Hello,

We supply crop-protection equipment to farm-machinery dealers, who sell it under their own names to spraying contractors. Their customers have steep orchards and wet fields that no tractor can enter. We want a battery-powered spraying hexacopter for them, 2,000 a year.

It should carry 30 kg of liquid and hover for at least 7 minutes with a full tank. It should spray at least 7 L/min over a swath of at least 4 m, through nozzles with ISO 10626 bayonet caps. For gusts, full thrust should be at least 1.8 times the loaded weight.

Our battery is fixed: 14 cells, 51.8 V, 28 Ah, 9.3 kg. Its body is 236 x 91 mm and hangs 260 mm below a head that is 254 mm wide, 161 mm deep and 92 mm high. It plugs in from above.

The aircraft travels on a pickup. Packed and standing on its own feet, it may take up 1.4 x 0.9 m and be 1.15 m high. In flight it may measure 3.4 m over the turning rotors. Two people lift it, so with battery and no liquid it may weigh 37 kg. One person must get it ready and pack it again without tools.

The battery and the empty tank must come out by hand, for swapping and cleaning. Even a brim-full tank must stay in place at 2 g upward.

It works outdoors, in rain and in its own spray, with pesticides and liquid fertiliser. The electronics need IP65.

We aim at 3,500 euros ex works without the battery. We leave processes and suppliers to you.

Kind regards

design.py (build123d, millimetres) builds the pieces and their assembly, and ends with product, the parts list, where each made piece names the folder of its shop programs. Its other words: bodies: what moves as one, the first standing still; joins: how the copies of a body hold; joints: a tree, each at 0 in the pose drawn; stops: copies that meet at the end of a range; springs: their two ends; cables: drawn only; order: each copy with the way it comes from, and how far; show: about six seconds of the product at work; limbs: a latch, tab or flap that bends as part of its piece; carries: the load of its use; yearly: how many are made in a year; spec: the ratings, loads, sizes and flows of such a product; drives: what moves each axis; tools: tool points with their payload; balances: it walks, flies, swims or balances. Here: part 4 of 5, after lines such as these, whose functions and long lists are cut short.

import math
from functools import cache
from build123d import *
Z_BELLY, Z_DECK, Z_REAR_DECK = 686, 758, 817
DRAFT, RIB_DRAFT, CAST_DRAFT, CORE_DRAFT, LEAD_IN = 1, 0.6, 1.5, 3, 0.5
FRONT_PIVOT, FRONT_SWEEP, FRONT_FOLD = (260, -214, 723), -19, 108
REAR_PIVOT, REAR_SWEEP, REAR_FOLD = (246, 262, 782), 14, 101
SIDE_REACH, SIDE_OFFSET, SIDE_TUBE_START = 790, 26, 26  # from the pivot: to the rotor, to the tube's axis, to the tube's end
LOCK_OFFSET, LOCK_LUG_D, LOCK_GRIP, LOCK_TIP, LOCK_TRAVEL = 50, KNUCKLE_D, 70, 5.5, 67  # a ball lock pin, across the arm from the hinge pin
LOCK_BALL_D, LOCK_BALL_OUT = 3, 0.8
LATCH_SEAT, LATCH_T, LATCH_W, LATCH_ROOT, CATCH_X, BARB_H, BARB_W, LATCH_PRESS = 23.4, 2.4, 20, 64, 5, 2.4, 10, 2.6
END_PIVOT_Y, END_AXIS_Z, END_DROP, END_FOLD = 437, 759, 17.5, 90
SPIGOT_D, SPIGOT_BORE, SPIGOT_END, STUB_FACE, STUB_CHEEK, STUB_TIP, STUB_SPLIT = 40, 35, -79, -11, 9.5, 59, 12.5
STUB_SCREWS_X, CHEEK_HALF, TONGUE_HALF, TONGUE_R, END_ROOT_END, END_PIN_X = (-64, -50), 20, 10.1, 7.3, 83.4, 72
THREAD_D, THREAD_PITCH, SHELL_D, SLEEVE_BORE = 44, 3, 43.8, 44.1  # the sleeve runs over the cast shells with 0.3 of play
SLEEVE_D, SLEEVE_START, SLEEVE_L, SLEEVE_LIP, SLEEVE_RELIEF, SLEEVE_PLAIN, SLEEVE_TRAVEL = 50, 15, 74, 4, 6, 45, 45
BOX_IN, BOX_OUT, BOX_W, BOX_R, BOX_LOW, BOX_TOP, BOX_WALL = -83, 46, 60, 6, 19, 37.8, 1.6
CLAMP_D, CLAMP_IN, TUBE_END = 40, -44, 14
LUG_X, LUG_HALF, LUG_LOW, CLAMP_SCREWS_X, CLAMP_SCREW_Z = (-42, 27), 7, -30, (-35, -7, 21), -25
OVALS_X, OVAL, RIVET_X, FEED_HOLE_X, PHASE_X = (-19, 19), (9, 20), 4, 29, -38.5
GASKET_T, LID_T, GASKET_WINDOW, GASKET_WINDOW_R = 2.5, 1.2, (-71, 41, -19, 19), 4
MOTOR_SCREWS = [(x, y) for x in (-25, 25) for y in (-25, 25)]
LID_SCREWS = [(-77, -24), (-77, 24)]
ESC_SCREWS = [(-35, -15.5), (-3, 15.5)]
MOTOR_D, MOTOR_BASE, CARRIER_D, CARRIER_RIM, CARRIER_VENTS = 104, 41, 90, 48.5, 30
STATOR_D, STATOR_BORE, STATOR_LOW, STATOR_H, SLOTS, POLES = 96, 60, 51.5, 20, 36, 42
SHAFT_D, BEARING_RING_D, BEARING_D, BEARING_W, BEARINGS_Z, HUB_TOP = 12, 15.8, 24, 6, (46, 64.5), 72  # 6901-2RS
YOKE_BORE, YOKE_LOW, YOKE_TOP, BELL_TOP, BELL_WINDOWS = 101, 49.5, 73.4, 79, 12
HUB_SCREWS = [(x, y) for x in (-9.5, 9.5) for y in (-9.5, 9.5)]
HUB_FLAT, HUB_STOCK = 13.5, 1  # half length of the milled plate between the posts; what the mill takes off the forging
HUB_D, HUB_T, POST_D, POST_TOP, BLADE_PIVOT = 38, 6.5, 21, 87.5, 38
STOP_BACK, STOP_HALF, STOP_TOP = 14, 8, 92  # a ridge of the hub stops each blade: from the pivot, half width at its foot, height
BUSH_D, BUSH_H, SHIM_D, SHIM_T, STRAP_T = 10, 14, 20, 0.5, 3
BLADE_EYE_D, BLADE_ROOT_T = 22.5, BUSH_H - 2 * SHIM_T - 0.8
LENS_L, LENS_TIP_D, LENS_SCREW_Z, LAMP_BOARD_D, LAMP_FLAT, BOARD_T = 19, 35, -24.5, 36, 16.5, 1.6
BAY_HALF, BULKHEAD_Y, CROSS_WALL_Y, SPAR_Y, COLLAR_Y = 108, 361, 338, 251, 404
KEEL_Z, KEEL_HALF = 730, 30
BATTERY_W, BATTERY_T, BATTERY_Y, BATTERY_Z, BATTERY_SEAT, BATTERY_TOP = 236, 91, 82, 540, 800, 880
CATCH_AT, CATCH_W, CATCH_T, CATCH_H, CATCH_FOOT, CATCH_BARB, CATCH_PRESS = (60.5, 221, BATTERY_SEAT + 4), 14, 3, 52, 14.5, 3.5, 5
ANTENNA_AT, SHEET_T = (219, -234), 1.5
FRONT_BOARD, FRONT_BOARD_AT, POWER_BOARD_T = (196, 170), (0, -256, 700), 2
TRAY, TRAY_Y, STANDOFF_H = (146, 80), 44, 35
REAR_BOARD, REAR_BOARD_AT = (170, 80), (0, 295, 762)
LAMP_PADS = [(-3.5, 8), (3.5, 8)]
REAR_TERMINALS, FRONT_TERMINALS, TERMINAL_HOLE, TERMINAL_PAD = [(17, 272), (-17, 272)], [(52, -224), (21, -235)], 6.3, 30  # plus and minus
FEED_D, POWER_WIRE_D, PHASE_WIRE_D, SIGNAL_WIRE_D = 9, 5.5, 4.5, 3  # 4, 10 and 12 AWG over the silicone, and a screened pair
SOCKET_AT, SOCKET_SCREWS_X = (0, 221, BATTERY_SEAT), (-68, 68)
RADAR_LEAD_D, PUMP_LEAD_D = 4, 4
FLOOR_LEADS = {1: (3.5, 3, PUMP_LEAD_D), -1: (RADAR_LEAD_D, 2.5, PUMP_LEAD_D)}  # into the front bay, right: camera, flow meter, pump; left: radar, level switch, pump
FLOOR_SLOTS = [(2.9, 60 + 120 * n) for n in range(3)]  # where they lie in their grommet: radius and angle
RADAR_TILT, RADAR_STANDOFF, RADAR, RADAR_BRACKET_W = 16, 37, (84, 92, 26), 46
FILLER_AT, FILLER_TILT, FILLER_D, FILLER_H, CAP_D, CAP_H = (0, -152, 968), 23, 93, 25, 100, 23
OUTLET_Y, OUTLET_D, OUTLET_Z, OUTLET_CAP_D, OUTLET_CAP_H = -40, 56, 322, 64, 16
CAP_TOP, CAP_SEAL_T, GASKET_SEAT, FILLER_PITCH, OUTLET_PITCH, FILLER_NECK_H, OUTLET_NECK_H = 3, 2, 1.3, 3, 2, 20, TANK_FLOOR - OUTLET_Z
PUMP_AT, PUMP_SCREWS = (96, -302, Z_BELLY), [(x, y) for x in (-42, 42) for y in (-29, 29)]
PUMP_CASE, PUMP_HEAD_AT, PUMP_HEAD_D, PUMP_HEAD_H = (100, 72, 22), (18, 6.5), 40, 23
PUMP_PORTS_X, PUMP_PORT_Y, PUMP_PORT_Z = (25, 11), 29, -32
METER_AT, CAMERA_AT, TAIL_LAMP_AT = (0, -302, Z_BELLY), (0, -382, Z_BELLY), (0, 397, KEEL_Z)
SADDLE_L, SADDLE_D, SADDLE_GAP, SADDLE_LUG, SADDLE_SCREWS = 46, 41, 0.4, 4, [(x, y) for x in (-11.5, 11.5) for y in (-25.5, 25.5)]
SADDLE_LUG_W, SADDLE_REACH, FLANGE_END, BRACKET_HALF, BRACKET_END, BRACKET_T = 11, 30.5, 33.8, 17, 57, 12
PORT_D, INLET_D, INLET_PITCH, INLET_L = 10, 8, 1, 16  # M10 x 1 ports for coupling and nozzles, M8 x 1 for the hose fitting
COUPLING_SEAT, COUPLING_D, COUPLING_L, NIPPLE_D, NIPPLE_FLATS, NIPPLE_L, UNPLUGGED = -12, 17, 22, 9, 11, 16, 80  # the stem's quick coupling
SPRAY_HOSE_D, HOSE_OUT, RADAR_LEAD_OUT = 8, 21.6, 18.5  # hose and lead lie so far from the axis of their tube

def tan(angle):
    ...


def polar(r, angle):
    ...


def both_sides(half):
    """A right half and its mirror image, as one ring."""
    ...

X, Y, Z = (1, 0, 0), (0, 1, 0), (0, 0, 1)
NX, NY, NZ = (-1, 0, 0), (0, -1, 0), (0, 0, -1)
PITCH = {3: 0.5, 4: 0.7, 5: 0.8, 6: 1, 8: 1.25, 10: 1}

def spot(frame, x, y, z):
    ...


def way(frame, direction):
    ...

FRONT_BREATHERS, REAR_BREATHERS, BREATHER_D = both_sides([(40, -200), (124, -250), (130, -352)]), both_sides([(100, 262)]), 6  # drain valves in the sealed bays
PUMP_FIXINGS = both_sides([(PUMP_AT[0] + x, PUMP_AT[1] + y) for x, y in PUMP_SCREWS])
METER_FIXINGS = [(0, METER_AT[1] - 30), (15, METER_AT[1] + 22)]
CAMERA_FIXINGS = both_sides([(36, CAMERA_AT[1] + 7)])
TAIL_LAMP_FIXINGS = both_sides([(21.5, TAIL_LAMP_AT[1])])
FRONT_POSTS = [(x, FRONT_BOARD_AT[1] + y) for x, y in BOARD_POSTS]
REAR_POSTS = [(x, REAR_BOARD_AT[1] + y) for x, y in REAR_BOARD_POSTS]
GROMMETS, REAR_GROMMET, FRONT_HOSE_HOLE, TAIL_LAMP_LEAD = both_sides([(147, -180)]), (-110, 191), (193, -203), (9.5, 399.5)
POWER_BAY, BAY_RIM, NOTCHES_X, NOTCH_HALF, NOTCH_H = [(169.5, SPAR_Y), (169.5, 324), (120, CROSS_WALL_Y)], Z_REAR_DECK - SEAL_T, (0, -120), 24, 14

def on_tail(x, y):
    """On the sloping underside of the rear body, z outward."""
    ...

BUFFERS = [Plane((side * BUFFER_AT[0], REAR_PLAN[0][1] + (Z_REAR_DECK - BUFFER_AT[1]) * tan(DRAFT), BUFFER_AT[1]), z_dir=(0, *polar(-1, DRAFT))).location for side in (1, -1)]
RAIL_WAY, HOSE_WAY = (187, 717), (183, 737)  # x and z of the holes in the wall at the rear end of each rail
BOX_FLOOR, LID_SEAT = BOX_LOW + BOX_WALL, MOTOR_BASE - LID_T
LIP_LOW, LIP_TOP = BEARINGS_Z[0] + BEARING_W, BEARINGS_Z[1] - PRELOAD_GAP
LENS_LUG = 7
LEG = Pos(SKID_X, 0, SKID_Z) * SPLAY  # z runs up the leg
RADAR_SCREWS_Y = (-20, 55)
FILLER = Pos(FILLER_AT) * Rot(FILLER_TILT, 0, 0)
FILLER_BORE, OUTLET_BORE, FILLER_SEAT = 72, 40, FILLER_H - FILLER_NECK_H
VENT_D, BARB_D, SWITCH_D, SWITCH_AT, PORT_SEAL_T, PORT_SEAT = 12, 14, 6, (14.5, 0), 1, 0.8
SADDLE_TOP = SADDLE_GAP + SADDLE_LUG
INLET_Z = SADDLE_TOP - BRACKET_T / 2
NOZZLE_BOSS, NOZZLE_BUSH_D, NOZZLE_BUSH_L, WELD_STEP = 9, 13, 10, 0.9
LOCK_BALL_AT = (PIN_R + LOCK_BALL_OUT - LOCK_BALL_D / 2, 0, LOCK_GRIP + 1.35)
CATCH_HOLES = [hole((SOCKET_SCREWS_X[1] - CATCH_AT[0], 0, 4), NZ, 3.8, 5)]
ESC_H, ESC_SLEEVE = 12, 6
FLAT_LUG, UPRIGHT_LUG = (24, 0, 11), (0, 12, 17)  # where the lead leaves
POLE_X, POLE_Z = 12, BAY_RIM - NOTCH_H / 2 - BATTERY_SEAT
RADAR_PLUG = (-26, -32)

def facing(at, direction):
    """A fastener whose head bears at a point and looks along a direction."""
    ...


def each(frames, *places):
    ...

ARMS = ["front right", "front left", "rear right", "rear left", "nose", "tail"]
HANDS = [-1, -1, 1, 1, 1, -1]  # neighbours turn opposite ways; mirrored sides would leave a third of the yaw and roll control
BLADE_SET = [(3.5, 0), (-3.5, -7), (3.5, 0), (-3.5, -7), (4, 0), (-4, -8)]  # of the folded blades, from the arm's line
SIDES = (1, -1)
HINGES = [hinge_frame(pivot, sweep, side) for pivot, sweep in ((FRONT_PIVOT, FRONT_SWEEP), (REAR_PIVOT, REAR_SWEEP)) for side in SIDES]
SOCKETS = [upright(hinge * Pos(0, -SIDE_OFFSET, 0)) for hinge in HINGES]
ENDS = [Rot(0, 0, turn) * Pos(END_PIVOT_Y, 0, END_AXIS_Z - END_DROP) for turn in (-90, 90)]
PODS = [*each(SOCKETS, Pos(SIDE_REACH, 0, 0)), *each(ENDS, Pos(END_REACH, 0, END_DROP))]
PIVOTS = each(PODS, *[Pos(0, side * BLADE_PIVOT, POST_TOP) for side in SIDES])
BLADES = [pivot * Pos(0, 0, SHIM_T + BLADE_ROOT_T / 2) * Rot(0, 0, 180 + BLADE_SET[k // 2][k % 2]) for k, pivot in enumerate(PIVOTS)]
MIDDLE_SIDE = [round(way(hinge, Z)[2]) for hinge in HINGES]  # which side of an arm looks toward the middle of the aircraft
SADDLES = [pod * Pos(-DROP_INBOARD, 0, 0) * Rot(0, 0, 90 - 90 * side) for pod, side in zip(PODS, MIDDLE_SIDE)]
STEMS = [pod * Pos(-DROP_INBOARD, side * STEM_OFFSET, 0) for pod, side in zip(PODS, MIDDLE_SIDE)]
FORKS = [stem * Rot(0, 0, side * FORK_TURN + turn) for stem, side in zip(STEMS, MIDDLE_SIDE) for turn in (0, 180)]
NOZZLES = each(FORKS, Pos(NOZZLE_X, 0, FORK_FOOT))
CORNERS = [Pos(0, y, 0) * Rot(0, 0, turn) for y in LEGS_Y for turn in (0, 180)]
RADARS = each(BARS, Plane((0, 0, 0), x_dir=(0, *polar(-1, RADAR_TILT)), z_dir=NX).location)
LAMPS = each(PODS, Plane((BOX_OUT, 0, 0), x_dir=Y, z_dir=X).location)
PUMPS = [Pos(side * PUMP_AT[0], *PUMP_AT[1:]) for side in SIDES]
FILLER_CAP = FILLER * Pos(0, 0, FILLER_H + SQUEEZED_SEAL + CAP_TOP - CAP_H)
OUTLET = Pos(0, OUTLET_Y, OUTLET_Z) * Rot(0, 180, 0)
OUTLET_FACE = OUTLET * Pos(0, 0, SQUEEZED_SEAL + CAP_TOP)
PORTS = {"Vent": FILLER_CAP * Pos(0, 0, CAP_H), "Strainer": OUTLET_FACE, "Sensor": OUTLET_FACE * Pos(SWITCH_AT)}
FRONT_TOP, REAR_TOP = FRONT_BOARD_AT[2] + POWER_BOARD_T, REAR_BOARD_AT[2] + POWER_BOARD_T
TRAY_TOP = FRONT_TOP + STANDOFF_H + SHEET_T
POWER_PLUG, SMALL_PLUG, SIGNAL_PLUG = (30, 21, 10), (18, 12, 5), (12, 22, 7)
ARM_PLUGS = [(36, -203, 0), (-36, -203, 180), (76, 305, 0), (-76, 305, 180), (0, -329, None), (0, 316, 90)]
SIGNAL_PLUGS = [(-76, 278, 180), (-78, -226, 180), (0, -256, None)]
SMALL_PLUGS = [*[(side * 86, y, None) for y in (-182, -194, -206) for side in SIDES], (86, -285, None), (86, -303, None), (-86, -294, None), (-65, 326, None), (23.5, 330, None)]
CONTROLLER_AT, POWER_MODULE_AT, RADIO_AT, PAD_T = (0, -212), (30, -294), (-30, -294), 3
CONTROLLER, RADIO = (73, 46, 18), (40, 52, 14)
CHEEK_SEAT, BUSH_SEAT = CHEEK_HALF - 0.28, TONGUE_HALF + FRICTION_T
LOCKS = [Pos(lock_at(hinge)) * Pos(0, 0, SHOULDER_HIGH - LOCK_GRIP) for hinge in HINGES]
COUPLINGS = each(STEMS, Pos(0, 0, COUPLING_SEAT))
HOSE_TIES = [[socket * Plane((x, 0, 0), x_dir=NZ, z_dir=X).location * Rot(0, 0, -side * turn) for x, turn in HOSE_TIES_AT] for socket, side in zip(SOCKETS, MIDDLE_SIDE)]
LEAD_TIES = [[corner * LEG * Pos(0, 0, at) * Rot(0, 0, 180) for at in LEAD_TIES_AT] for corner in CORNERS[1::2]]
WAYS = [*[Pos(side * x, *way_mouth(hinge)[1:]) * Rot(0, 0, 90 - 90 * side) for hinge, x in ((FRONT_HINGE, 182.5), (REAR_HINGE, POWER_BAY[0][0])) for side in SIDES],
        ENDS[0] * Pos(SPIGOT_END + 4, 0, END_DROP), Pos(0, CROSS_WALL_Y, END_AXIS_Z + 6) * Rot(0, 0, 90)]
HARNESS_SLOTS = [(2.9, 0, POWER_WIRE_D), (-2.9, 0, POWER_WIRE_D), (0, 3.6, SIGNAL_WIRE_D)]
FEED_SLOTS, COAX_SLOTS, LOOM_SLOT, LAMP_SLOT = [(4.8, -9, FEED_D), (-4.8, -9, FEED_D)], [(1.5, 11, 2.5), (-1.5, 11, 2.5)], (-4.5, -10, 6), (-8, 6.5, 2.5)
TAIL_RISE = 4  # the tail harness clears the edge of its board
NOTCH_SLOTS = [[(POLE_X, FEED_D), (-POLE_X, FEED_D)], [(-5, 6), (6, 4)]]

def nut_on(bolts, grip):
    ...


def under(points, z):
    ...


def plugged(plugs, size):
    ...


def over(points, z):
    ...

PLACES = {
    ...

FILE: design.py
    "Friction washer": each(ENDS, facing((0, TONGUE_HALF, 0), Y), facing((0, -TONGUE_HALF, 0), NY)),
    "Fold bush": each(ENDS, facing((0, -BUSH_SEAT, 0), NY)), "Fold spring washer": each(ENDS, facing((0, CHEEK_SEAT, 0), Y)),
    "Lock pin": LOCKS, "Lock ball": LOCKS,
    # pods
    "Motor mount": PODS, "Clamp screw": each(PODS, *[facing((x, -LUG_HALF, CLAMP_SCREW_Z), NY) for x in CLAMP_SCREWS_X]),
    "Mount rivet": each(PODS, facing((RIVET_X, CLAMP_D / 2 + 0.08, 0), Y)),
    "Speed controller": each(PODS, Pos(0, 0, BOX_FLOOR)), "Controller screw, thread lock": each(PODS, *over(ESC_SCREWS, BOX_FLOOR + 2)),
    "Lid gasket": each(PODS, Pos(0, 0, BOX_TOP)), "Mount lid": each(PODS, Pos(0, 0, MOTOR_BASE - LID_T)), "Lid screw": each(PODS, *over(LID_SCREWS, MOTOR_BASE)),
    "Phase grommet": each(PODS, facing((PHASE_X, 0, LID_SEAT), NZ)), "Phase connector": PODS, "Motor screw": each(PODS, *under(MOTOR_SCREWS, BOX_LOW)),
    "Stator carrier": PODS, "Stator": PODS, "Magnet ring": PODS, "Rotor bell": PODS, "Rotor shaft": PODS,
    "Bearing outer ring": each(PODS, *[Pos(0, 0, z) for z in BEARINGS_Z]), "Bearing inner ring": each(PODS, *[Pos(0, 0, z) for z in BEARINGS_Z]),
    "Bearing spacer": each(PODS, Pos(0, 0, LIP_LOW)), "Preload washer": each(PODS, Pos(0, 0, LIP_TOP)),
    "Thrust washer": each(PODS, facing((0, 0, BEARINGS_Z[0]), NZ)), "Shaft screw, thread lock": each(PODS, facing((0, 0, BEARINGS_Z[0] - 1.2), NZ)),
    "Lamp board": LAMPS, "Lamp lens": LAMPS, "Lens screw": each(LAMPS, Pos(0, LENS_SCREW_Z, LENS_LUG)),
    # propellers
    "Propeller hub": PODS, "Hub screw, thread lock": each(PODS, *over(HUB_SCREWS, BELL_TOP + HUB_T)),
    "Blade bush": PIVOTS, "Blade washer": each(PIVOTS, Pos(), Pos(0, 0, SHIM_T + BLADE_ROOT_T)), "Wave washer": each(PIVOTS, Pos(0, 0, 2 * SHIM_T + BLADE_ROOT_T)),
    "Blade CCW": [at for k, at in enumerate(BLADES) if HANDS[k // 2] > 0], "Blade CW": [at for k, at in enumerate(BLADES) if HANDS[k // 2] < 0],
    "Blade strap": each(PODS, Pos(0, 0, POST_TOP + BUSH_H)), "Blade bolt, thread lock": each(PIVOTS, Pos(0, 0, BUSH_H + STRAP_T)),
    # spray system
    "Tank": [Pos()], "Filler neck": [FILLER * Pos(0, 0, FILLER_SEAT)], "Outlet neck": [OUTLET * Pos(0, 0, -OUTLET_NECK_H)],
    "Filler gasket": [FILLER * Pos(0, 0, FILLER_H)], "Filler cap": [FILLER_CAP], "Vent": [PORTS["Vent"] * Pos(0, 0, PORT_SEAT)],
    "Outlet gasket": [OUTLET], "Outlet cap": [OUTLET_FACE * Pos(0, 0, -OUTLET_CAP_H)], "Outlet strainer": [PORTS["Strainer"] * Pos(0, 0, PORT_SEAT)], "Level switch": [PORTS["Sensor"] * Pos(0, 0, PORT_SEAT)],
    **{f"{name} seal": [port] for name, port in PORTS.items()}, **{f"{name} nut": nut_on([port * Rot(0, 0, 30)], CAP_TOP) for name, port in PORTS.items()},
    "Hose nipple": [PORTS["Strainer"] * Pos(0, 0, PORT_SEAT)], "Sensor connector": [PORTS["Sensor"] * Pos(0, 0, PORT_SEAT)], "Tank buffer": BUFFERS,
    "Pump": PUMPS[:1], "Left pump": PUMPS[1:], "Pump rotor": [pump * Pos(side * PUMP_HEAD_AT[0], PUMP_HEAD_AT[1]) for pump, side in zip(PUMPS, SIDES)], "Flow meter": [Pos(METER_AT)],
    "Belly screw": [*under(PUMP_FIXINGS + METER_FIXINGS + CAMERA_FIXINGS, Z_BELLY - 4), *under(TAIL_LAMP_FIXINGS, KEEL_Z - 4)],
    "Stem saddle": SADDLES, "Stem cap": SADDLES, "Saddle screw": each(SADDLES, *over(SADDLE_SCREWS, SADDLE_TOP)),
    "Stem coupling": COUPLINGS, "Stem nipple": COUPLINGS,

    "Drop stem": STEMS, "Hose fitting": each(STEMS, facing((-BRACKET_HALF, 0, INLET_Z), NX)), "Port stopper": each(STEMS, facing((BRACKET_HALF, 0, INLET_Z), X)),
    "Nozzle bush": each(NOZZLES, Pos(0, 0, -NOZZLE_BOSS)), "Nozzle seal": each(NOZZLES, facing((0, 0, -NOZZLE_BOSS), NZ)), "Fork half": each(FORKS, Rot(90, 0, 0)),
    "Nozzle body": NOZZLES, "Nozzle cap": NOZZLES, "Nozzle tip": NOZZLES,
    # electrics
    "Battery": [Pos(0, BATTERY_Y, BATTERY_SEAT)], "Battery socket": [Pos(SOCKET_AT)], "Socket collar": [Pos(SOCKET_AT)], "Socket pole": each([Pos(SOCKET_AT)], Pos(), Rot(0, 0, 180)),
    "Socket screw": [Pos(SOCKET_SCREWS_X[0], *CATCH_AT[1:])], "Battery catch": [Pos(CATCH_AT)], "Catch screw": [Pos(CATCH_AT) * Pos(CATCH_HOLES[0]["at"])],
    "Rear terminal": over(REAR_TERMINALS, REAR_TOP), "Front terminal": over(FRONT_TERMINALS, FRONT_TOP),
    "Rear power board": [Pos(REAR_BOARD_AT)], "Board screw": over(REAR_POSTS, REAR_TOP),
    "Front power board": [Pos(FRONT_BOARD_AT)], "Standoff": over(FRONT_POSTS, FRONT_TOP),
    "Tray": [Pos(0, FRONT_BOARD_AT[1] + side * TRAY_Y, TRAY_TOP - SHEET_T) for side in (-1, 1)], "Tray screw": over(FRONT_POSTS, TRAY_TOP),
    "Arm plug": plugged(ARM_PLUGS, POWER_PLUG), "Small plug": plugged(SMALL_PLUGS, SMALL_PLUG), "Signal plug": plugged(SIGNAL_PLUGS, SIGNAL_PLUG),
    "Damping pad": [Pos(*CONTROLLER_AT, TRAY_TOP)], "Flight controller": [Pos(*CONTROLLER_AT, TRAY_TOP + PAD_T)],
    "Satellite receiver": [Pos(*CONTROLLER_AT, TRAY_TOP + PAD_T + CONTROLLER[2])], "Power module": [Pos(*POWER_MODULE_AT, TRAY_TOP)], "Radio": [Pos(*RADIO_AT, TRAY_TOP)],
    "Camera": [Pos(CAMERA_AT)], "Tail lamp": [Pos(TAIL_LAMP_AT)], "Belly grommet": under([REAR_GROMMET], Z_BELLY),
    "Right floor grommet": over(GROMMETS[:1], Z_BELLY), "Left floor grommet": over(GROMMETS[1:], Z_BELLY), "Hose tie": sum(HOSE_TIES, []), "Lead tie": sum(LEAD_TIES, []),
    "Hose grommet": under(both_sides([FRONT_HOSE_HOLE]), Z_BELLY), "Drain valve": [*under(FRONT_BREATHERS, Z_BELLY), *[on_tail(*at) for at in REAR_BREATHERS]], "Cover seal": [Pos()],
    "Right way grommet": WAYS[:1], "Left way grommet": WAYS[1:2], "Rear way grommet": WAYS[2:4], "Nose grommet": WAYS[4:5], "Tail grommet": WAYS[5:],
    "Feed grommet": [Pos(NOTCHES_X[0], SPAR_Y, BAY_RIM)], "Loom grommet": [Pos(NOTCHES_X[1], SPAR_Y, BAY_RIM)],
}


def copies(name, piece):
    return [place * piece for place in PLACES[name]]


# ---------------------------------------------------------------- pieces
def made(folder, material, finish, **more):
    return {"folder": folder, "material": material, "finish": finish, **more}


def bought(name, material, finish, grams, *threads):
    return {"bought": name, "material": material, "finish": finish, "grams": grams, **({"threads": list(threads)} if threads else {})}


def thread(male, d, pitch, start, end):
    return {"male": male, "d": d, "pitch": pitch, "from": start, "to": end}


BLIND_RIVET = {**bought("blind rivet ISO 15983 3.2 x 8", "stainless steel 304", "black stainless steel", 0.7), "set": True}
BLACK_STAINLESS = {"material": "stainless steel 304", "finish": "black stainless steel"}
PIECES = {
    "Front body": made("front_body", "PA6-GF30", "black plastic"),
    "Rear body": made("rear_body", "PA6-GF30", "black plastic"),
    "Canopy": made("canopy", "ASA", "#d8231f plastic"),
    "Rear cover": made("rear_cover", "ASA", "#d8231f plastic"),
    "Rail": made("rail", "aluminium 6063-T6", "black anodised"),
    "Shoulder plate": made("shoulder_plate", "aluminium 5052-H32", "black anodised"),
    "Tank pad": made("tank_pad", "rubber EPDM", "black rubber"),
    "Latch guide": made("latch_guide", "PA6-GF30", "black plastic"),
    "Right tank latch": made("right_tank_latch", "acetal (POM)", "black plastic"),
    "Left tank latch": made("left_tank_latch", "acetal (POM)", "black plastic"),
    "Latch spring": made("latch_spring", "stainless steel 304", "stainless steel"),
    "Leg socket": made("leg_socket", "PA6-GF30", "black plastic"),
    "Leg": made("leg", "aluminium 6061-T6", "black anodised"),
    "Skid tee half": made("skid_tee_half", "PA6-GF30", "black plastic"),
    "Right tee half": made("right_tee_half", "PA6-GF30", "black plastic"),
    "Left tee half": made("left_tee_half", "PA6-GF30", "black plastic"),
    "Crossbar": made("crossbar", "aluminium 6061-T6", "black anodised"),
    "Skid": made("skid", "aluminium 6061-T6", "black anodised"),
    "Skid sleeve": made("skid_sleeve", "foam", "black rubber"),
    "High clip": made("high_clip", "PA6-GF30", "black plastic"),
    "Low clip": made("low_clip", "PA6-GF30", "black plastic"),
    "Clip liner": made("clip_liner", "rubber EPDM", "black rubber"),
    "Radar bracket": made("radar_bracket", "aluminium 6063-T6", "black anodised"),
    "Side root": made("side_root", "aluminium A380", "black paint"),
    "Latch": made("latch", "PA6-GF30", "black plastic"),
    "Battery catch": made("battery_catch", "PA6-GF30", "#9a9c9e plastic"),
    "Hinge pin": made("hinge_pin", "stainless steel 304", "stainless steel"),
    "Stub": made("stub", "aluminium A380", "black paint"),
    "End root": made("end_root", "aluminium A380", "black paint", threads=[thread(True, THREAD_D, THREAD_PITCH, (STUB_TIP + 1, 0, END_DROP), (END_ROOT_END, 0, END_DROP))]),
    "Lock sleeve": made("lock_sleeve", "aluminium 6061-T6", "black anodised", threads=[thread(False, THREAD_D, THREAD_PITCH, (0, 0, SLEEVE_PLAIN), (0, 0, SLEEVE_L - SLEEVE_LIP - SLEEVE_RELIEF))]),
    "Motor mount": made("motor_mount", "aluminium A380", "black paint"),
    "Lid gasket": made("lid_gasket", "silicone", "black rubber"),
    "Mount lid": made("mount_lid", "aluminium 5052-H32", "black anodised"),
    "Stator carrier": made("stator_carrier", "aluminium A380", "black paint"),
    "Rotor bell": made("rotor_bell", "aluminium A380", "black paint"),
    "Rotor shaft": made("rotor_shaft", "stainless steel 303", "stainless steel"),
    "Bearing spacer": made("bearing_spacer", "aluminium 6061-T6", "aluminium"),
    "Lamp board": made("lamp_board", "FR4", "green"),
    "Lamp lens": made("lamp_lens", "PC", "#62c23c plastic"),
    "Propeller hub": made("propeller_hub", "aluminium 6061-T6", "black anodised"),
    "Blade CCW": made("blade_ccw", "PA6-GF30", "#2b2b2d plastic"),
    "Blade CW": made("blade_cw", "PA6-GF30", "#2b2b2d plastic"),
    "Blade strap": made("blade_strap", "aluminium 5052-H32", "black anodised"),
    "Tank": made("tank", "HDPE", "#e6e6e6 plastic"),
    "Filler neck": made("filler_neck", "HDPE", "#e6e6e6 plastic", threads=[thread(True, FILLER_D, FILLER_PITCH, (0, 0, 0), (0, 0, FILLER_NECK_H))]),
    "Outlet neck": made("outlet_neck", "HDPE", "#e6e6e6 plastic", threads=[thread(True, OUTLET_D, OUTLET_PITCH, (0, 0, 0), (0, 0, OUTLET_NECK_H))]),
    "Filler gasket": made("filler_gasket", "rubber FKM", "black rubber"),
    "Filler cap": made("filler_cap", "PP", "black plastic", threads=[thread(False, FILLER_D, FILLER_PITCH, (0, 0, 0), (0, 0, CAP_H - CAP_TOP))]),
    "Outlet gasket": made("outlet_gasket", "rubber FKM", "black rubber"),
    "Outlet cap": made("outlet_cap", "PP", "black plastic", threads=[thread(False, OUTLET_D, OUTLET_PITCH, (0, 0, 0), (0, 0, OUTLET_CAP_H - CAP_TOP))]),
    "Stem saddle": made("stem_saddle", "PA6-GF30", "black plastic"),
    "Stem cap": made("stem_cap", "PA6-GF30", "black plastic"),
    "Drop stem": made("drop_stem", "aluminium 6061-T6", "black anodised"),
    "Fork half": made("fork_half", "PA6-GF30", "black plastic"),
    "Rear power board": made("rear_board", "FR4", "green"),
    "Front power board": made("front_board", "FR4", "green"),
    "Tray": made("tray", "aluminium 5052-H32", "anodised aluminium"),
    "Bracket rivet": BLIND_RIVET,
    "Mount rivet": BLIND_RIVET,
    "Guide rivet": BLIND_RIVET,
    "Antenna": bought("combined antenna, GNSS helix on a 2.4 GHz dipole mast, two leads, M8 stud", "ASA", "black plastic", 30, thread(True, 8, 1.25, (0, 0, 0), (0, 0, -8))),
    "Radar": bought("obstacle radar 24 GHz 12 V 2 W IP67", "ASA", "black plastic", 130, *[thread(False, 4, 0.7, (RADAR_STANDOFF, y, 0), (RADAR_STANDOFF + 10, y, 0)) for y in RADAR_SCREWS_Y]),
    "Side tube": bought("roll-wrapped carbon fibre tube 35 x 32 x 778", "carbon fibre", "#1c1c1e plastic", 190),
    "End tube": bought("roll-wrapped carbon fibre tube 35 x 32 x 567", "carbon fibre", "#1c1c1e plastic", 138),
    "Speed controller": bought("potted sensorless FOC speed controller (ESC) 14S 80 A, 120 A peak, with 12 V lamp output", "aluminium 6063-T6", "black plastic", 110),
    "Phase grommet": bought("rubber grommet 18 x 13.5", "silicone", "black rubber", 0.5),
    "Canopy seal": bought("self-adhesive closed-cell EPDM foam strip 2.5 x 2.3", "foam", "black rubber", 2),
    "Hose grommet": bought("rubber grommet 12 x 8", "rubber EPDM", "black rubber", 0.6),
    "Belly grommet": bought("rubber grommet 16 x 11", "rubber EPDM", "black rubber", 1),
    "Right floor grommet": bought("split cable grommet 16 for leads of 3, 3.5 and 4 mm, closed-cell EPDM", "rubber EPDM", "black rubber", 0.4),
    "Left floor grommet": bought("split cable grommet 16 for leads of 2.5, 4 and 4 mm, closed-cell EPDM", "rubber EPDM", "black rubber", 0.4),
    "Hose tie": bought("cable tie 2.5 x 160, weatherproof", "PA6", "black plastic", 0.4),
    "Lead tie": bought("cable tie 2.5 x 140, weatherproof", "PA6", "black plastic", 0.4),
    "Right way grommet": bought("split cable grommet 32 for seven leads, closed-cell EPDM", "rubber EPDM", "black rubber", 1.5),
    "Left way grommet": bought("split cable grommet 32 for six leads, closed-cell EPDM", "rubber EPDM", "black rubber", 1.5),
    "Rear way grommet": bought("split cable grommet 25 for three leads, closed-cell EPDM", "rubber EPDM", "black rubber", 1),
    "Nose grommet": bought("split cable grommet 35 for three leads, closed-cell EPDM", "rubber EPDM", "black rubber", 1.5),
    "Tail grommet": bought("split cable grommet 25 for four leads, closed-cell EPDM", "rubber EPDM", "black rubber", 1),
    "Feed grommet": bought("split cable grommet 48 x 14 for two 9 mm leads, closed-cell EPDM", "rubber EPDM", "black rubber", 1),
    "Loom grommet": bought("split cable grommet 48 x 14 for a 6 and a 4 mm lead, closed-cell EPDM", "rubber EPDM", "black rubber", 1),
    "Cover seal": bought("self-adhesive closed-cell EPDM foam strip 2.5 x 2.3", "foam", "black rubber", 1.5),
    "Drain valve": bought("push-in umbrella drain and breather 6", "silicone", "black rubber", 0.2),
    "Tank buffer": bought("push-in rubber buffer 20 x 25", "rubber EPDM", "black rubber", 6.5),
    "Stator": bought("frameless outrunner motor 9620, 36 slots, 42 magnets, 100 rpm/V, 52 V 5000 W peak", "electrical steel M270-35A", "copper", 500),
    "Magnet ring": bought("frameless outrunner motor 9620, 36 slots, 42 magnets, 100 rpm/V, 52 V 5000 W peak", "mild steel S235", "black paint", 165),
    "Thrust washer": bought("large washer ISO 7093 5.3 x 15", "stainless steel 304", "stainless steel", 1.5),
    "Blade bush": bought("spacer sleeve 10 x 5.2 x 14, hard anodised", "aluminium 7075-T6", "black anodised", 2.3),
    "Preload washer": bought("bearing preload wave washer 20 x 23.7, 1.8 free, 40 N at 0.7", "stainless spring steel 301", "stainless steel", 0.3),
    "Lock pin": bought("ball lock pin 8 x 70 with push button", "stainless steel 304", "black stainless steel", 32),
    "Lock ball": bought("ball lock pin 8 x 70 with push button", "stainless steel 420", "stainless steel", 0.1),
    "Friction washer": bought("friction washer 6.2 x 14 x 1, aramid fibre in NBR", "rubber NBR", "black rubber", 0.2),
    "Fold bush": bought("spacer sleeve 10 x 6.1 x 9", "stainless steel 304", "stainless steel", 3.5),
    "Fold spring washer": bought("conical spring washer DIN 6796 M6", "stainless spring steel 301", "black stainless steel", 1.4),
    "Corner dowel": bought("hollow dowel 8 x 5.3 x 48, hard anodised", "aluminium 6061-T6", "black anodised", 3.6),
    "Corner nut": bought("flanged nylon-insert lock nut DIN 6926 M5", "stainless steel 304", "black stainless steel", 2, thread(False, 5, PITCH[5], (0, 0, 0), (0, 0, 7))),
    "Vent": bought("tank breather valve M12 x 1", "PP", "black plastic", 5, thread(True, VENT_D, 1, (0, 0, 0), (0, 0, -12))),
    "Outlet strainer": bought("self-closing hose coupling 12 mm with nipple and 50 mesh strainer M14 x 1", "PP", "black plastic", 8, thread(True, BARB_D, 1, (0, 0, 0), (0, 0, -12))),
    "Level switch": bought("liquid level sensor M6 5 V with snap-on connector IP67", "PP", "black plastic", 5, thread(True, SWITCH_D, 1, (0, 0, 0), (0, 0, -12))),
    "Hose nipple": bought("self-closing hose coupling 12 mm with nipple and 50 mesh strainer M14 x 1", "PP", "black plastic", 2),
    "Sensor connector": bought("liquid level sensor M6 5 V with snap-on connector IP67", "PP", "black plastic", 2),
    "Vent seal": bought("flat seal FKM 12 x 16 x 1", "rubber FKM", "black rubber", 0.2),
    "Vent nut": bought("bulkhead nut M12 x 1", "PP", "black plastic", 1, thread(False, VENT_D, 1, (0, 0, 0), (0, 0, 7))),
    "Strainer seal": bought("flat seal FKM 14 x 18 x 1", "rubber FKM", "black rubber", 0.2),
    "Strainer nut": bought("bulkhead nut M14 x 1", "PP", "black plastic", 1, thread(False, BARB_D, 1, (0, 0, 0), (0, 0, 7))),
    "Sensor seal": bought("flat seal FKM 6 x 9 x 1", "rubber FKM", "black rubber", 0.2),
    "Sensor nut": bought("bulkhead nut M6 x 1", "PP", "black plastic", 1, thread(False, SWITCH_D, 1, (0, 0, 0), (0, 0, 7))),
    "Pump": bought("diaphragm pump with brushless motor and controller 52 V 60 W 4 L/min 5 bar IP67", "PA6-GF30", "black plastic", 270),
    "Left pump": bought("diaphragm pump with brushless motor and controller 52 V 60 W 4 L/min 5 bar IP67", "PA6-GF30", "black plastic", 270),
    "Pump rotor": bought("diaphragm pump with brushless motor and controller 52 V 60 W 4 L/min 5 bar IP67", "steel C45", "steel", 70),
    "Flow meter": bought("turbine flow meter 0.3 to 10 L/min 5 V with two plug-in outlets", "PP", "black plastic", 45),
    "Hose fitting": bought("push-in fitting M8 x 1 with O-ring for 8 mm hose", "PBT-GF30", "black plastic", 3.5, thread(True, INLET_D, INLET_PITCH, (0, 0, 0), (0, 0, -6))),
    "Port stopper": bought("screw plug M8 x 1 with O-ring", "PBT-GF30", "black plastic", 0.8, thread(True, INLET_D, INLET_PITCH, (0, 0, 0), (0, 0, -6))),
    "Stem coupling": bought("ball-lock quick coupling DN5 for spray lances, M10 x 1 with O-ring, with hexagon nipple", "aluminium 6061-T6", "black anodised", 11, thread(True, PORT_D, 1, (0, 0, 0), (0, 0, 7))),
    "Stem nipple": bought("ball-lock quick coupling DN5 for spray lances, M10 x 1 with O-ring, with hexagon nipple", "aluminium 6061-T6", "black anodised", 6.5),
    "Nozzle bush": bought("threaded bush M10 x 1, 13 x 10", "PA6-GF30", "black plastic", 0.9, thread(False, PORT_D, 1, (0, 0, 0), (0, 0, NOZZLE_BUSH_L))),
    "Nozzle seal": bought("flat seal FKM 10 x 15 x 1", "rubber FKM", "black rubber", 0.2),
    "Nozzle body": bought("anti-drip nozzle with bayonet cap and 110 deg fan tip", "PA6", "black plastic", 16, thread(True, PORT_D, 1, (0, 0, -NOZZLE_BOSS - PORT_SEAT), (0, 0, -1))),
    "Nozzle cap": bought("anti-drip nozzle with bayonet cap and 110 deg fan tip", "PA6", "#c81e1e plastic", 7),
    "Nozzle tip": bought("anti-drip nozzle with bayonet cap and 110 deg fan tip", "acetal (POM)", "black plastic", 2),
    "Battery": bought("smart lithium polymer battery 14S 51.8 V 28 Ah with BMS protection, fuse, thermistor and power switch", "PC", "#9a9c9e plastic", 9300),
    "Socket pole": bought("anti-spark blade connector, 2 x 10 blades, 60 V 600 A, with four potted 4 AWG leads and a foam collar", "copper", "copper", 40),
    "Battery socket": bought("anti-spark blade connector, 2 x 10 blades, 60 V 600 A, with four potted 4 AWG leads and a foam collar", "PBT-GF30", "black plastic", 60),
    "Socket collar": bought("anti-spark blade connector, 2 x 10 blades, 60 V 600 A, with four potted 4 AWG leads and a foam collar", "foam", "black rubber", 1),
    "Standoff": bought("hexagon spacer M3 x 35, male and female", "aluminium 6061-T6", "aluminium", 2.5, thread(True, 3, 0.5, (0, 0, 0), (0, 0, -6)), thread(False, 3, 0.5, (0, 0, STANDOFF_H), (0, 0, STANDOFF_H - 9))),
    "Arm plug": bought("XT90 connector with two signal pins, plug in its socket, 90 A", "PA6", "#f0a020 plastic", 15),
    "Rear terminal": bought("solder-in power terminal M6 350 A, with upright 25 mm2 crimp lug and screw", "brass C360", "tin", 20),
    "Front terminal": bought("solder-in power terminal M6 350 A, with straight 25 mm2 crimp lug and screw", "brass C360", "tin", 20),
    "Phase connector": bought("keyed three-pole motor connector, 4 mm contacts, 100 A", "PA6", "#f0a020 plastic", 5),
    "Small plug": bought("XT30 connector with two signal pins, plug in its socket, 15 A", "PA6", "#f0a020 plastic", 3),
    "Signal plug": bought("latching connector 2 x 10 at 2 mm, plug in its socket, 3 A", "PA6", "white plastic", 3),
    "Damping pad": bought("self-adhesive damping foam 3 mm", "foam", "black rubber", 2),
    "Flight controller": bought("flight controller with IMU and barometer 5 V 3 W", "aluminium 6061-T6", "#8c8f93 paint", 85),
    "Satellite receiver": bought("dual-antenna GNSS receiver with compass 5 V 1 W", "ABS", "black plastic", 40),
    "Power module": bought("power module with voltage sensing, 60 V in, 5 V 5 A and 12 V 3 A out", "aluminium 6061-T6", "black anodised", 55),
    "Radio": bought("2.4 GHz control, telemetry and video link with two aerial sockets 12 V 4 W", "ABS", "black plastic", 45),
    "Camera": bought("camera with two LED lamps 12 V 8 W IP67", "ASA", "black plastic", 70),
    "Tail lamp": bought("LED status lamp 5 V 1 W IP67", "PC", "black plastic", 12),
    "Corner screw": bought("flanged button screw ISO 7380-2 M5 x 60", "stainless steel 304", "black stainless steel", 9, thread(True, 5, PITCH[5], (0, 0, 0), (0, 0, -60))),
    "Foot screw": {"bought": "ISO7380 M4x12", **BLACK_STAINLESS},
    "Canopy screw": {"bought": "ISO4762 M3x8", **BLACK_STAINLESS},
    "Cover screw": {"bought": "TAPPING 2.9x9.5", **BLACK_STAINLESS},
    "Plate screw": {"bought": "TAPPING 2.9x9.5", **BLACK_STAINLESS},
    "Gear bolt": {"bought": "ISO4762 M4x50", **BLACK_STAINLESS},
    "Crossbar bolt": {"bought": "ISO7380 M4x35", **BLACK_STAINLESS},
    "Radar screw": {"bought": "ISO7380 M4x10", **BLACK_STAINLESS},
    "Root bolt": {"bought": "ISO4762 M4x60", **BLACK_STAINLESS},
    "Stub screw": {"bought": "ISO4762 M5x12", **BLACK_STAINLESS},
    "Clamp screw": {"bought": "ISO4762 M3x14", **BLACK_STAINLESS},
    "Controller screw, thread lock": {"bought": "ISO4762 M3x6", **BLACK_STAINLESS},
    "Lid screw": {"bought": "ISO7380 M3x8", **BLACK_STAINLESS},
    "Motor screw": {"bought": "ISO4762 M4x28", **BLACK_STAINLESS},
    "Shaft screw, thread lock": {"bought": "ISO7380 M5x10", **BLACK_STAINLESS},
    "Lens screw": {"bought": "ISO7380 M3x12", **BLACK_STAINLESS},
    "Hub screw, thread lock": {"bought": "ISO7380 M4x12", **BLACK_STAINLESS},
    "Blade bolt, thread lock": {"bought": "ISO7380 M5x25", **BLACK_STAINLESS},
    "Belly screw": {"bought": "TAPPING 3.5x13", **BLACK_STAINLESS},
    "Saddle screw": {"bought": "TAPPING 3.5x13", **BLACK_STAINLESS},
    "Socket screw": {"bought": "TAPPING 3.5x13", **BLACK_STAINLESS},
    "Catch screw": {"bought": "TAPPING 3.5x16", **BLACK_STAINLESS},
    "Board screw": {"bought": "TAPPING 2.9x9.5", **BLACK_STAINLESS},
    "Tray screw": {"bought": "ISO7380 M3x8", **BLACK_STAINLESS},
    "Gear nut": {"bought": "ISO10511 M4", **BLACK_STAINLESS},
    "Crossbar nut": {"bought": "ISO10511 M4", **BLACK_STAINLESS},
    "Root nut": {"bought": "ISO10511 M4", **BLACK_STAINLESS},
    "Antenna nut": {"bought": "ISO4035 M8", **BLACK_STAINLESS},
    "Fold bolt": {"bought": "ISO7380 M6x50", **BLACK_STAINLESS},
    "Fold nut": {"bought": "ISO7040 M6", **BLACK_STAINLESS},
    "Foot insert": {"bought": "INSERT M4x8"},
    "Insert": {"bought": "INSERT M3x6"},
    "Pin clip": {"bought": "DIN6799 7", "finish": "stainless steel"},
    "Tube pin": {"bought": "ISO2338 4x40"},
    "Sleeve O-ring": {"bought": "ORING 35x2"},
    "Bearing outer ring": {"bought": "BEARING 6901"},
    "Bearing inner ring": {"bought": "BEARING 6901"},
    "Blade washer": bought("PTFE thrust washer 10.1 x 20 x 0.5", "PTFE", "black plastic", 0.25),
    "Wave washer": {"bought": "DIN137 M10", "finish": "stainless steel"},
}


# ---------------------------------------------------------------- cables and hoses
def lead(d, *runs, finish="black rubber"):
    """A cable through runs of (body, corner, corner, ...); each corner is rounded as widely as its neighbours allow."""
    bodies, points = zip(*[(body, Vector(p)) for body, *corners in runs for p in corners])
    legs = [b - a for a, b in zip(points, points[1:])]
    wish = [0, *[tan(a.get_angle(b) / 2) for a, b in zip(legs, legs[1:])], 0]
    through = [(bodies[0], points[0], legs[0])]
    for k in range(1, len(legs)):
        reach = wish[k] * min(12 * d, *[0.98 * legs[j].length / (wish[j] + wish[j + 1] + 1e-6) for j in (k - 1, k)])
        ends = ((legs[k - 1], -reach), (legs[k], reach)) if reach > 1 else ((legs[k], 0),)
        through += [(bodies[k], points[k] + leg.normalized() * by, leg) for leg, by in ends]
    through.append((bodies[-1], points[-1], legs[-1]))
    return {"d": d, "finish": finish, "through": [[body, tuple(at), tuple(leg.normalized())] for body, at, leg in through]}


def on(frame, *points):
    return [spot(frame, *p) for p in points]


def out_of(plug, by):
    return on(plug, (0, 0, 0), (by, 0, 0))


def sided(side, *points):
    return [(side * x, y, z) for x, y, z in points]


SLACK_R, SLACK_TURNS, SLACK_PITCH = 12, 3, 100


def harness(k):
    """Three wires from the plug on a power board, through grommet, hinge and tube to the speed controller.
    In the tube they lie in an open spiral, which pays out 70 as it closes; a fold takes 50 at most."""
    arm, side, plug, pod = f"{ARMS[k]} arm", SIDES[k % 2], PLACES["Arm plug"][k], PODS[k]
    if k > 3:
        hinge, first = ENDS[k - 4], (END_AXIS_Z - plug.position.Z, 6)[k - 4]
        inside = [*on(WAYS[k], (-7, 0, TAIL_RISE), (7, 0, TAIL_RISE))[:2 * (k - 4)], spot(hinge, -40, 0, END_DROP + 6 * (k - 4)), spot(hinge, -10, 0, END_DROP + 5)]
        root = on(hinge, (30, 0, END_DROP + 6), (95, 0, END_DROP + 6))
    else:
        hinge, first = HINGES[k], 14
        inside = [*sided(side, (70, -215, 724))[:k < 2], *on(WAYS[k], ((-90, -30)[k // 2], 0, 0), (50, 0, 0))]
        root = on(hinge, (5, 4 - SIDE_OFFSET, 0), (50, 9 - SIDE_OFFSET, 0), (110, 9 - SIDE_OFFSET, 0))
    wires = []
    for (y, z, d), phase, colour in zip(HARNESS_SLOTS, (330, 210, 90), ("red", "black", "grey")):
        shift = Vector(way(pod, (-z * 0.6, y, z)))
        beside = lambda points: [shift + p for p in points]
        spiral = [(-110 - SLACK_PITCH * (SLACK_TURNS - n / 4), *polar(SLACK_R * math.sqrt(2) * (0.5 + 0.5 * (0 < n < 4 * SLACK_TURNS)), phase + 90 * n)) for n in range(4 * SLACK_TURNS + 1)]
        rise = on(pod, (-45, y, z - 6), (FEED_HOLE_X - z, y, z - 6), (FEED_HOLE_X - z, y, BOX_FLOOR - ESC_SLEEVE))
        start = [Vector(p) + shift - Vector(way(plug, X)) * shift.dot(Vector(way(plug, X))) * (n == 0) for n, p in enumerate(out_of(plug, first))]
        wires.append(lead(d, ("frame", *start, *beside(inside)), (arm, *beside(root), *on(pod, *spiral), *rise), finish=f"{colour} rubber"))
    return wires


def through_rail(side, z, slot):
    """From the hole at a rail's rear end, through the window at its front, in a loop in the shoulder and into the front bay."""
    wall = WAYS[side < 0]
    loop, bay = on(wall, (34, *slot[:2]), (-84, *slot[:2]))
    return [*sided(side, (RAIL_WAY[0], 238, z), (RAIL_WAY[0], 210, z), (RAIL_WAY[0], 150, z), (192.5, -100, z), (192.5, -176, z), (212, -199, z)), loop, bay]


def feeds(k):
    """One pole's two leads, from the battery's socket to the rear board and to the front board."""
    x, y, z, finish = SIDES[k] * POLE_X, SOCKET_AT[1], BATTERY_SEAT + POLE_Z, ("red rubber", "black rubber")[k]
    rear, front, low = spot(PLACES["Rear terminal"][k], *UPRIGHT_LUG), PLACES["Front terminal"][k] * Pos(FLAT_LUG), RAIL_WAY[1] + SIDES[k] * 4.7
    return [lead(FEED_D, ("frame", (x, y + 2, z), (x, SPAR_Y + 1, z), (*rear[:2], z), rear), finish=finish),
            lead(FEED_D, ("frame", (x, y, BATTERY_SEAT), (x, y, 780), (x, 238, low + 8), (120, 238, low), *through_rail(1, low, FEED_SLOTS[k]), *out_of(front, 7)[::-1]), finish=finish)]


def coax(side, n):
    """From an antenna to the satellite receiver (0) or the radio (1)."""
    y, z = COAX_SLOTS[n][:2]
    out, bay = on(WAYS[side < 0], (36.5, side * y, z), (-90, side * y, z))
    ends = [sided(side, (78, -224, TRAY_TOP + 28), (23, -224, TRAY_TOP + 28)),
            [(side * 80, -250, TRAY_TOP + 30), *[(RADIO_AT[0] + side * 10, RADIO_AT[1] + 18, TRAY_TOP + h) for h in (30, RADIO[2])]]]
    return lead(2.5, ("frame", (*out[:2], Z_DECK + SHEET_T - 8), out, bay, *ends[n]))


def through_belly(side, n, *start, first=()):
    """Up through a grommet, over the wall of the bay and down to the n-th plug on that side."""
    x, y = (c + shift for c, shift in zip(GROMMETS[0], polar(*FLOOR_SLOTS[n])))
    plug, top = PLACES["Small plug"][2 * n + (side < 0)], Z_DECK + 14
    return lead(FLOOR_LEADS[side][n], *first, ("frame", *start, *sided(side, (x, y, Z_BELLY - 22 - 6 * n), (x, y, Z_BELLY - 2), (x, y, top)), *out_of(plug, top - plug.position.Z)[::-1]))


def through_tie(tie, out):
    return on(tie, (out, 0, -20), (out, 0, 20))


def up_the_leg(k):
    low, high = (through_tie(tie, RADAR_LEAD_OUT) for tie in LEAD_TIES[k])
    return [*on(RADARS[k], (-30, *RADAR_PLUG), (-52, *RADAR_PLUG)), spot(CORNERS[2 * k + 1] * LEG, -36, 22 * (2 * k - 1), 235), low[0], high[1]]


def spray_hose(k):
    """From a pump, for a rear arm through the rail, in a loop under the hinge and along the tube to the drop stem."""
    arm, side, (x, y) = ARMS[k], SIDES[k % 2], FRONT_HOSE_HOLE
    port_x, port_y, port_z = spot(PUMPS[0], PUMP_PORTS_X[k // 2], PUMP_PORT_Y, PUMP_PORT_Z)
    front_loop = [(port_x, -222, port_z), (212, -222, port_z)]
    way_out = front_loop if k < 2 else [(port_x, y, port_z), (x, y, port_z), (x, y, Z_BELLY), (x, y, 736), (x, -100, 736), (183, 180, HOSE_WAY[1]), (183, 268, HOSE_WAY[1]), (215, 278, 714)]
    inner, outer = (through_tie(tie, HOSE_OUT) for tie in HOSE_TIES[k])
    root, between, across = on(SOCKETS[k], (80, 32 * MIDDLE_SIDE[k], -18), (280, 0, -30), (482, 2 * MIDDLE_SIDE[k], -31))
    under_tube = [root, *inner, between, *outer, across]
    stem = on(PLACES["Hose fitting"][k], (0, 0, INLET_L + 45), (0, 0, INLET_L))
    return lead(SPRAY_HOSE_D, ("frame", *sided(side, (port_x, port_y, port_z), *way_out)), (f"{arm} arm", *under_tube, *stem), finish="#3c4044 plastic")


SUCTION = [(0, OUTLET_Y, 268), (0, -125, 268), (0, -185, 400), (0, -200, 610), (0, -235, Z_BELLY - 14)]
HOSE = "#9aa4ad plastic"
LOOM_X, RADAR_LEAD_X, NOTCH_Z = *[NOTCHES_X[1] + x for x, _ in NOTCH_SLOTS[1]], BAY_RIM - NOTCH_H / 2

# Supply rails
#   51.8 V  battery (switch, fuse and BMS inside; pulling it out stops everything), 183 A in loaded hover and 543 A at peak, through a socket of 600 A
#           rear board, 90 A and 270 A: 2 x 4 AWG from the socket, bolted to 350 A terminals
#           front board, 93 A and 273 A: 2 x 4 AWG of its own from the socket through the right rail, bolted likewise
#   12 V    power module, 3 A, fused: radars, camera, radio; each speed controller has a 12 V output of its own for its lamp
#   5 V     power module, 5 A: flight controller, satellite receiver, flow meter, level switch, tail lamp
# Loads, what drives or reads them, and their cables
#   6 rotor motors, 30 A in loaded hover, 90 A peak: the speed controller in the pod, a three-pole connector and 3 x 12 AWG; sensorless, so no encoder and no brake
#   6 speed controllers: one harness each (2 x 10 AWG and a PWM pair) from an XT90 plug on the nearer board
#   2 pumps, 1.2 A: their own controllers, a fused four-core lead each from the front board (supply and PWM pair)
#   2 radars (CAN), camera, flow meter, level switch, tail lamp: one lead each to a small plug; the boards, the loom in the left rail and a short loom carry the signals to the flight controller
#   2 antennas: one coaxial lead each to the satellite receiver and one to the radio; a serial lead carries routes and telemetry between radio and flight controller
#   The remote control disarms the motors through the radio; there is no stop button.
CABLES = [
    *feeds(0), *feeds(1),
    lead(6, ("frame", *out_of(PLACES["Signal plug"][0], 24), (LOOM_X + 8, 296, 788), (LOOM_X, 275, NOTCH_Z), (LOOM_X, SPAR_Y, NOTCH_Z), (LOOM_X, 226, NOTCH_Z), (-150, 232, 720), *through_rail(-1, RAIL_WAY[1], LOOM_SLOT),
             *out_of(PLACES["Signal plug"][1], 6)[::-1])),
    *[wire for k in range(6) for wire in harness(k)],
    *[lead(PHASE_WIRE_D, (f"{arm} arm", *on(pod * Pos(PHASE_X, 0, 0), (*polar(2.8, a), MOTOR_BASE + 4), (*polar(2.8, a), STATOR_LOW - 1.8)))) for arm, pod in zip(ARMS, PODS) for a in (0, 120, 240)],
    *[lead(1.2, (f"{arm} arm", *on(pod, (FEED_HOLE_X + 8, y, BOX_FLOOR - ESC_SLEEVE), (FEED_HOLE_X + 8, y, z), (BOX_OUT, y, z)))) for arm, pod in zip(ARMS, PODS) for y, z in LAMP_PADS],
    *[through_belly(side, 2, *sided(side, *[(PUMP_AT[0], PUMP_AT[1] + PUMP_CASE[1] / 2 + by, Z_BELLY - 10) for by in (0, 15)])) for side in SIDES],
    through_belly(1, 1, (15, METER_AT[1] + 8, Z_BELLY - 23), (28, -215, Z_BELLY - 28)),
    through_belly(1, 0, (12, CAMERA_AT[1] + 10, Z_BELLY - 15), (12, CAMERA_AT[1] + 25, Z_BELLY - 15), (28, -330, Z_BELLY - 23), (34, -195, Z_BELLY - 22), (85, -195, Z_BELLY - 22)),
    through_belly(-1, 1, *[(-7.5, y, z) for _, y, z in SUCTION[1:4]], (-50, -205, Z_BELLY - 28), first=[("sensor connector", *on(PLACES["Sensor connector"][0], (0, 0, 17), (0, 0, 48)))]),
    through_belly(-1, 0, *up_the_leg(0)),
    lead(RADAR_LEAD_D, ("frame", *up_the_leg(1), (*REAR_GROMMET, Z_BELLY - 45), (*REAR_GROMMET, 730), (RADAR_LEAD_X, 230, NOTCH_Z), (RADAR_LEAD_X, SPAR_Y, NOTCH_Z), (RADAR_LEAD_X, 272, NOTCH_Z), *out_of(PLACES["Small plug"][9], 21)[::-1])),
    lead(2.5, ("frame", (*TAIL_LAMP_LEAD, KEEL_Z), (*TAIL_LAMP_LEAD, KEEL_Z + 6), (24, 403, 752), (24, 386, 823), (8, 350, 823),
               *on(WAYS[5], (12, *LAMP_SLOT[:2]), (3, *LAMP_SLOT[:2]), (-13, *LAMP_SLOT[:2])), (20, 312, 782), (22, 312, 796), *out_of(PLACES["Small plug"][10], 14)[::-1])),
    *[lead(4, ("frame", *out_of(plug, 26), (math.copysign(50, plug.position.X), plug.position.Y, plug.position.Z + 26))) for plug in PLACES["Small plug"][6:9]],
    lead(6, ("frame", *out_of(PLACES["Signal plug"][2], 36), (0, CONTROLLER_AT[1] - CONTROLLER[1] / 2, FRONT_TOP + SIGNAL_PLUG[0] + 36))),
    lead(2.5, ("frame", *[(x, CONTROLLER_AT[1] + 10, TRAY_TOP + z) for x, z in ((23, 30), (52, 30), (52, 8), (CONTROLLER[0] / 2, 8))])),
    *[coax(side, n) for side in SIDES for n in (0, 1)],
    lead(3, ("frame", *[(RADIO_AT[0] + 5, y, TRAY_TOP + 9) for y in (RADIO_AT[1] + RADIO[1] / 2, CONTROLLER_AT[1] - CONTROLLER[1] / 2)])),
    # Liquid: strainer, 12 mm hose, flow meter, two pumps, four 8 mm hoses.
    # Hose nipple and sensor connector are pulled off before the tank is lifted out.
    lead(12, ("hose nipple", spot(PLACES["Hose nipple"][0], 0, 0, 12), SUCTION[0]), ("frame", *SUCTION[1:], *[(0, METER_AT[1] + y, Z_BELLY - 14) for y in (35, 20)]), finish=HOSE),
    *[spray_hose(k) for k in range(4)],
]


# ---------------------------------------------------------------- bodies, joins and joints
def all_of(*names):
    return [f"{name}-{k + 1}" for name in names for k in range(len(PLACES[name]))]


def share(k, among, *names):
    """The copies that belong to the k-th of several like assemblies."""
    return [copy for name in names for copy in all_of(name)[k * len(PLACES[name]) // among:(k + 1) * len(PLACES[name]) // among]]


def blade_copy(k):
    hand = HANDS[k // 2]
    return f"Blade {'CCW' if hand > 0 else 'CW'}-{sum(HANDS[j // 2] == hand for j in range(k + 1))}"


def plugs_on(end):
    return [f"{name}-{k + 1}" for name in PLACES if name.endswith((" plug", " terminal")) for k, place in enumerate(PLACES[name]) if place.position.Y * end > 0]


def joined(many, few, how):
    many, few = (all_of(names) if isinstance(names, str) else names for names in (many, few))
    return [[copy, few[k * len(few) // len(many)], how] for k, copy in enumerate(many)]


TUBES, CLIPS, HULLS = all_of("Side tube", "End tube"), all_of("High clip", "Low clip"), all_of("Front body", "Rear body")
POD = ["Motor mount", "Clamp screw", "Mount rivet", "Speed controller", "Controller screw, thread lock", "Lid gasket", "Mount lid", "Lid screw", "Phase grommet", "Motor screw",
       "Stator carrier", "Stator", "Phase connector", "Bearing outer ring", "Preload washer", "Lamp board", "Lamp lens", "Lens screw"]
ROTOR = ["Rotor bell", "Magnet ring", "Rotor shaft", "Bearing inner ring", "Bearing spacer", "Thrust washer", "Shaft screw, thread lock", "Propeller hub", "Hub screw, thread lock",
         "Blade bush", "Blade washer", "Wave washer", "Blade strap", "Blade bolt, thread lock"]
STEM_CLAMP = ["Stem saddle", "Stem cap", "Saddle screw", "Hose fitting", "Port stopper", "Stem coupling"]
DROP_BAR = ["Stem nipple", "Drop stem", "Fork half", "Nozzle bush", "Nozzle seal", "Nozzle body", "Nozzle cap", "Nozzle tip"]
BLADE_NAMES = [f"{arm} blade {n}" for arm in ARMS for n in (1, 2)]
PUMP_NAMES, PUMP_UNITS = ["right pump", "left pump"], [list(both) for both in zip(all_of("Pump", "Left pump"), all_of("Pump rotor"))]
TANK_LATCHES = dict(zip(["right tank latch", "left tank latch"], all_of("Right tank latch", "Left tank latch")))
BODIES = {
    "frame": all_of("Front body", "Rear body", "Rail"),
    **{f"{arm} arm": share(k, 4, "Side root", "Side tube", "Latch", "Root bolt", "Root nut", "Hose tie", *STEM_CLAMP) + share(k, 6, *POD) for k, arm in enumerate(ARMS[:4])},
    **{f"{arm} arm": share(k, 2, "End root", "End tube", "Tube pin", "Sleeve O-ring") + share(k + 4, 6, *POD) for k, arm in enumerate(ARMS[4:])},
    **{f"{arm} sleeve": share(k, 2, "Lock sleeve") for k, arm in enumerate(ARMS[4:])},
    **{f"{arm} rotor": share(k, 6, *ROTOR) for k, arm in enumerate(ARMS)},
    **{name: [blade_copy(k)] for k, name in enumerate(BLADE_NAMES)},
    **{f"{arm} drop bar": share(k, 4, *DROP_BAR) for k, arm in enumerate(ARMS[:4])},
    **{name: share(k, 2, "Pump rotor") for k, name in enumerate(PUMP_NAMES)},
    "tank": all_of("Tank", "Filler neck", "Outlet neck", "Outlet gasket", "Outlet cap", "Outlet strainer", "Strainer seal", "Strainer nut", "Level switch", "Sensor seal", "Sensor nut"),
    **{name: [latch] for name, latch in TANK_LATCHES.items()},
    "filler cap": all_of("Filler cap", "Filler gasket", "Vent", "Vent seal", "Vent nut"),
    "battery": all_of("Battery"), "hose nipple": all_of("Hose nipple"), "sensor connector": all_of("Sensor connector"),
    **{f"{arm} {name.lower()}": share(k, 4, name) for name in ("Lock pin", "Lock ball") for k, arm in enumerate(ARMS[:4])},
}
# Machine screws that have no lock nut are set with medium thread lock
JOINS = [
    *joined("Corner dowel", 2 * all_of("Rail"), "press"), *joined("Foot insert", HULLS, "press"), *joined("Insert", "Front body", "press"), *joined("Tank pad", "Rail", "glue"),
    *joined("Canopy seal", "Front body", "glue"), *joined("Cover seal", "Rear body", "glue"), *joined("Clip liner", CLIPS, "glue"),
    *joined(all_of("Right way grommet", "Left way grommet", "Drain valve")[:-2], "Front body", "press"), ["Nose grommet-1", "Stub-1", "press"],
    *joined(all_of("Rear way grommet", "Tail grommet", "Tank buffer") + all_of("Drain valve")[-2:], "Rear body", "press"), *joined(all_of("Feed grommet", "Loom grommet"), "Rear body", "glue"),
    *joined("Phase connector", "Stator carrier", "glue"), *joined("Socket collar", "Battery socket", "glue"),
    *[[f"Skid sleeve-{k + 1}", f"Skid-{k % 2 + 1}", "press"] for k in range(4)],
    *joined("Bracket rivet", "Crossbar", "stake"), *joined("Mount rivet", TUBES, "stake"), *joined("Guide rivet", "Rail", "stake"), *joined("Stub", HULLS, "glue"),
    *joined("Stem saddle", "Side tube", "clamp"), *joined("Stem cap", "Side tube", "clamp"),
    *joined("Side tube", "Side root", "glue"), *joined("End tube", "End root", "glue"), *joined("Tube pin", "End root", "press"),
    *joined("Sleeve O-ring", "End tube", "press"), *joined("Motor mount", TUBES, "clamp"), *joined("Phase grommet", "Mount lid", "press"),
    *joined("Stator", "Stator carrier", "glue"), *joined(all_of("Bearing outer ring")[::2], "Stator carrier", "press"), *joined("Bearing inner ring", "Rotor shaft", "press"),
    *joined("Magnet ring", "Rotor bell", "glue"), *joined("Rotor shaft", "Rotor bell", "press"),
    *joined(all_of("Filler neck", "Outlet neck"), "Tank", "weld"), *joined("Filler gasket", "Filler cap", "press"),
    # the fork's halves are welded ultrasonically; epoxy holds and seals the stem and the bushes, into which the nozzles screw
    *joined(all_of("Fork half")[::2], all_of("Fork half")[1::2], "weld"), *joined("Fork half", "Drop stem", "glue"), *joined("Stem nipple", "Drop stem", "glue"), *joined("Nozzle bush", "Fork half", "glue"),
    *joined(plugs_on(-1), "Front power board", "solder"), *joined(plugs_on(1), "Rear power board", "solder"),
    # the avionics sit on double-sided foam tape
    ["Damping pad-1", "Tray-2", "glue"], ["Flight controller-1", "Damping pad-1", "glue"], ["Satellite receiver-1", "Flight controller-1", "glue"],
    ["Power module-1", "Tray-1", "glue"], ["Radio-1", "Tray-1", "glue"], *joined("Belly grommet", "Rear body", "press"),
    *joined(all_of("Right floor grommet", "Left floor grommet", "Hose grommet"), "Front body", "press"), *joined("Hose tie", "Side tube", "tie"), *joined("Lead tie", all_of("Leg")[1::2], "tie"),
]


def joint(name, kind, on, moves, frame, axis, **more):
    return {"name": name, "type": kind, "on": on, "moves": moves, "at": spot(frame, 0, 0, 0), "axis": way(frame, axis), **more}


STOP_CORNER = (STOP_BACK, STOP_HALF - (POST_TOP + SHIM_T - BELL_TOP + HUB_STOCK) * tan(CORE_DRAFT))
BLADE_SWING = 180 - math.degrees(math.atan2(*STOP_CORNER[::-1]) + math.asin((BLADE_EYE_D - BLADE_ROOT_T * tan(DRAFT)) / 2 / math.hypot(*STOP_CORNER)))
BLADE_OPEN = [-SIDES[k % 2] * 90 - BLADE_SET[k // 2][k % 2] for k in range(12)]
SLEEVE_TURNS = 360 * SLEEVE_TRAVEL / THREAD_PITCH
FOLDS = [FRONT_FOLD] * 2 + [REAR_FOLD] * 2
# A rear arm folds first, with the front blades turned outward; its drop bar is unplugged while it passes over the front arm
BEFORE_FOLD = [{f"{ARMS[k + 2]} fold": REAR_FOLD} for k in (0, 1)] + [{f"{ARMS[k + 2]} coupling": UNPLUGGED, f"{ARMS[k]} rotor": 180} for k in (0, 1)]
JOINTS = [
    *[joint(f"{arm} fold", "hinge", "frame", f"{arm} arm", HINGES[k], Z, range=[0, FOLDS[k]],
            after={f"{arm} pin button": LOCK_BALL_OUT, f"{arm} lock": LOCK_TRAVEL, f"{arm} latch": LATCH_PRESS, **BEFORE_FOLD[k]}, holds_by=share(k, 4, "Lock pin", "Side root")) for k, arm in enumerate(ARMS[:4])],
    *[joint(f"{arm} lock", "slide", "frame", f"{arm} lock pin", LOCKS[k], NZ, range=[0, LOCK_TRAVEL], after={f"{arm} pin button": LOCK_BALL_OUT}, comes_out=True,
            holds_by=[f"Lock ball-{k + 1}", HULLS[k // 2]]) for k, arm in enumerate(ARMS[:4])],
    *[joint(f"{arm} pin button", "slide", f"{arm} lock pin", f"{arm} lock ball", LOCKS[k] * Pos(LOCK_BALL_AT), NX, range=[0, LOCK_BALL_OUT], holds_by=share(k, 4, "Lock ball", "Lock pin")) for k, arm in enumerate(ARMS[:4])],
    *[joint(f"{arm} fold", "hinge", "frame", f"{arm} arm", ENDS[k], Y, range=[0, END_FOLD], after={f"{arm} lock": SLEEVE_TURNS}, holds_by=share(k, 2, "Lock sleeve", "Stub")) for k, arm in enumerate(ARMS[4:])],
    *[joint(f"{arm} lock", "screw", f"{arm} arm", f"{arm} sleeve", PLACES["Lock sleeve"][k], Z, pitch=THREAD_PITCH, range=[0, SLEEVE_TURNS], comes_out=True) for k, arm in enumerate(ARMS[4:])],
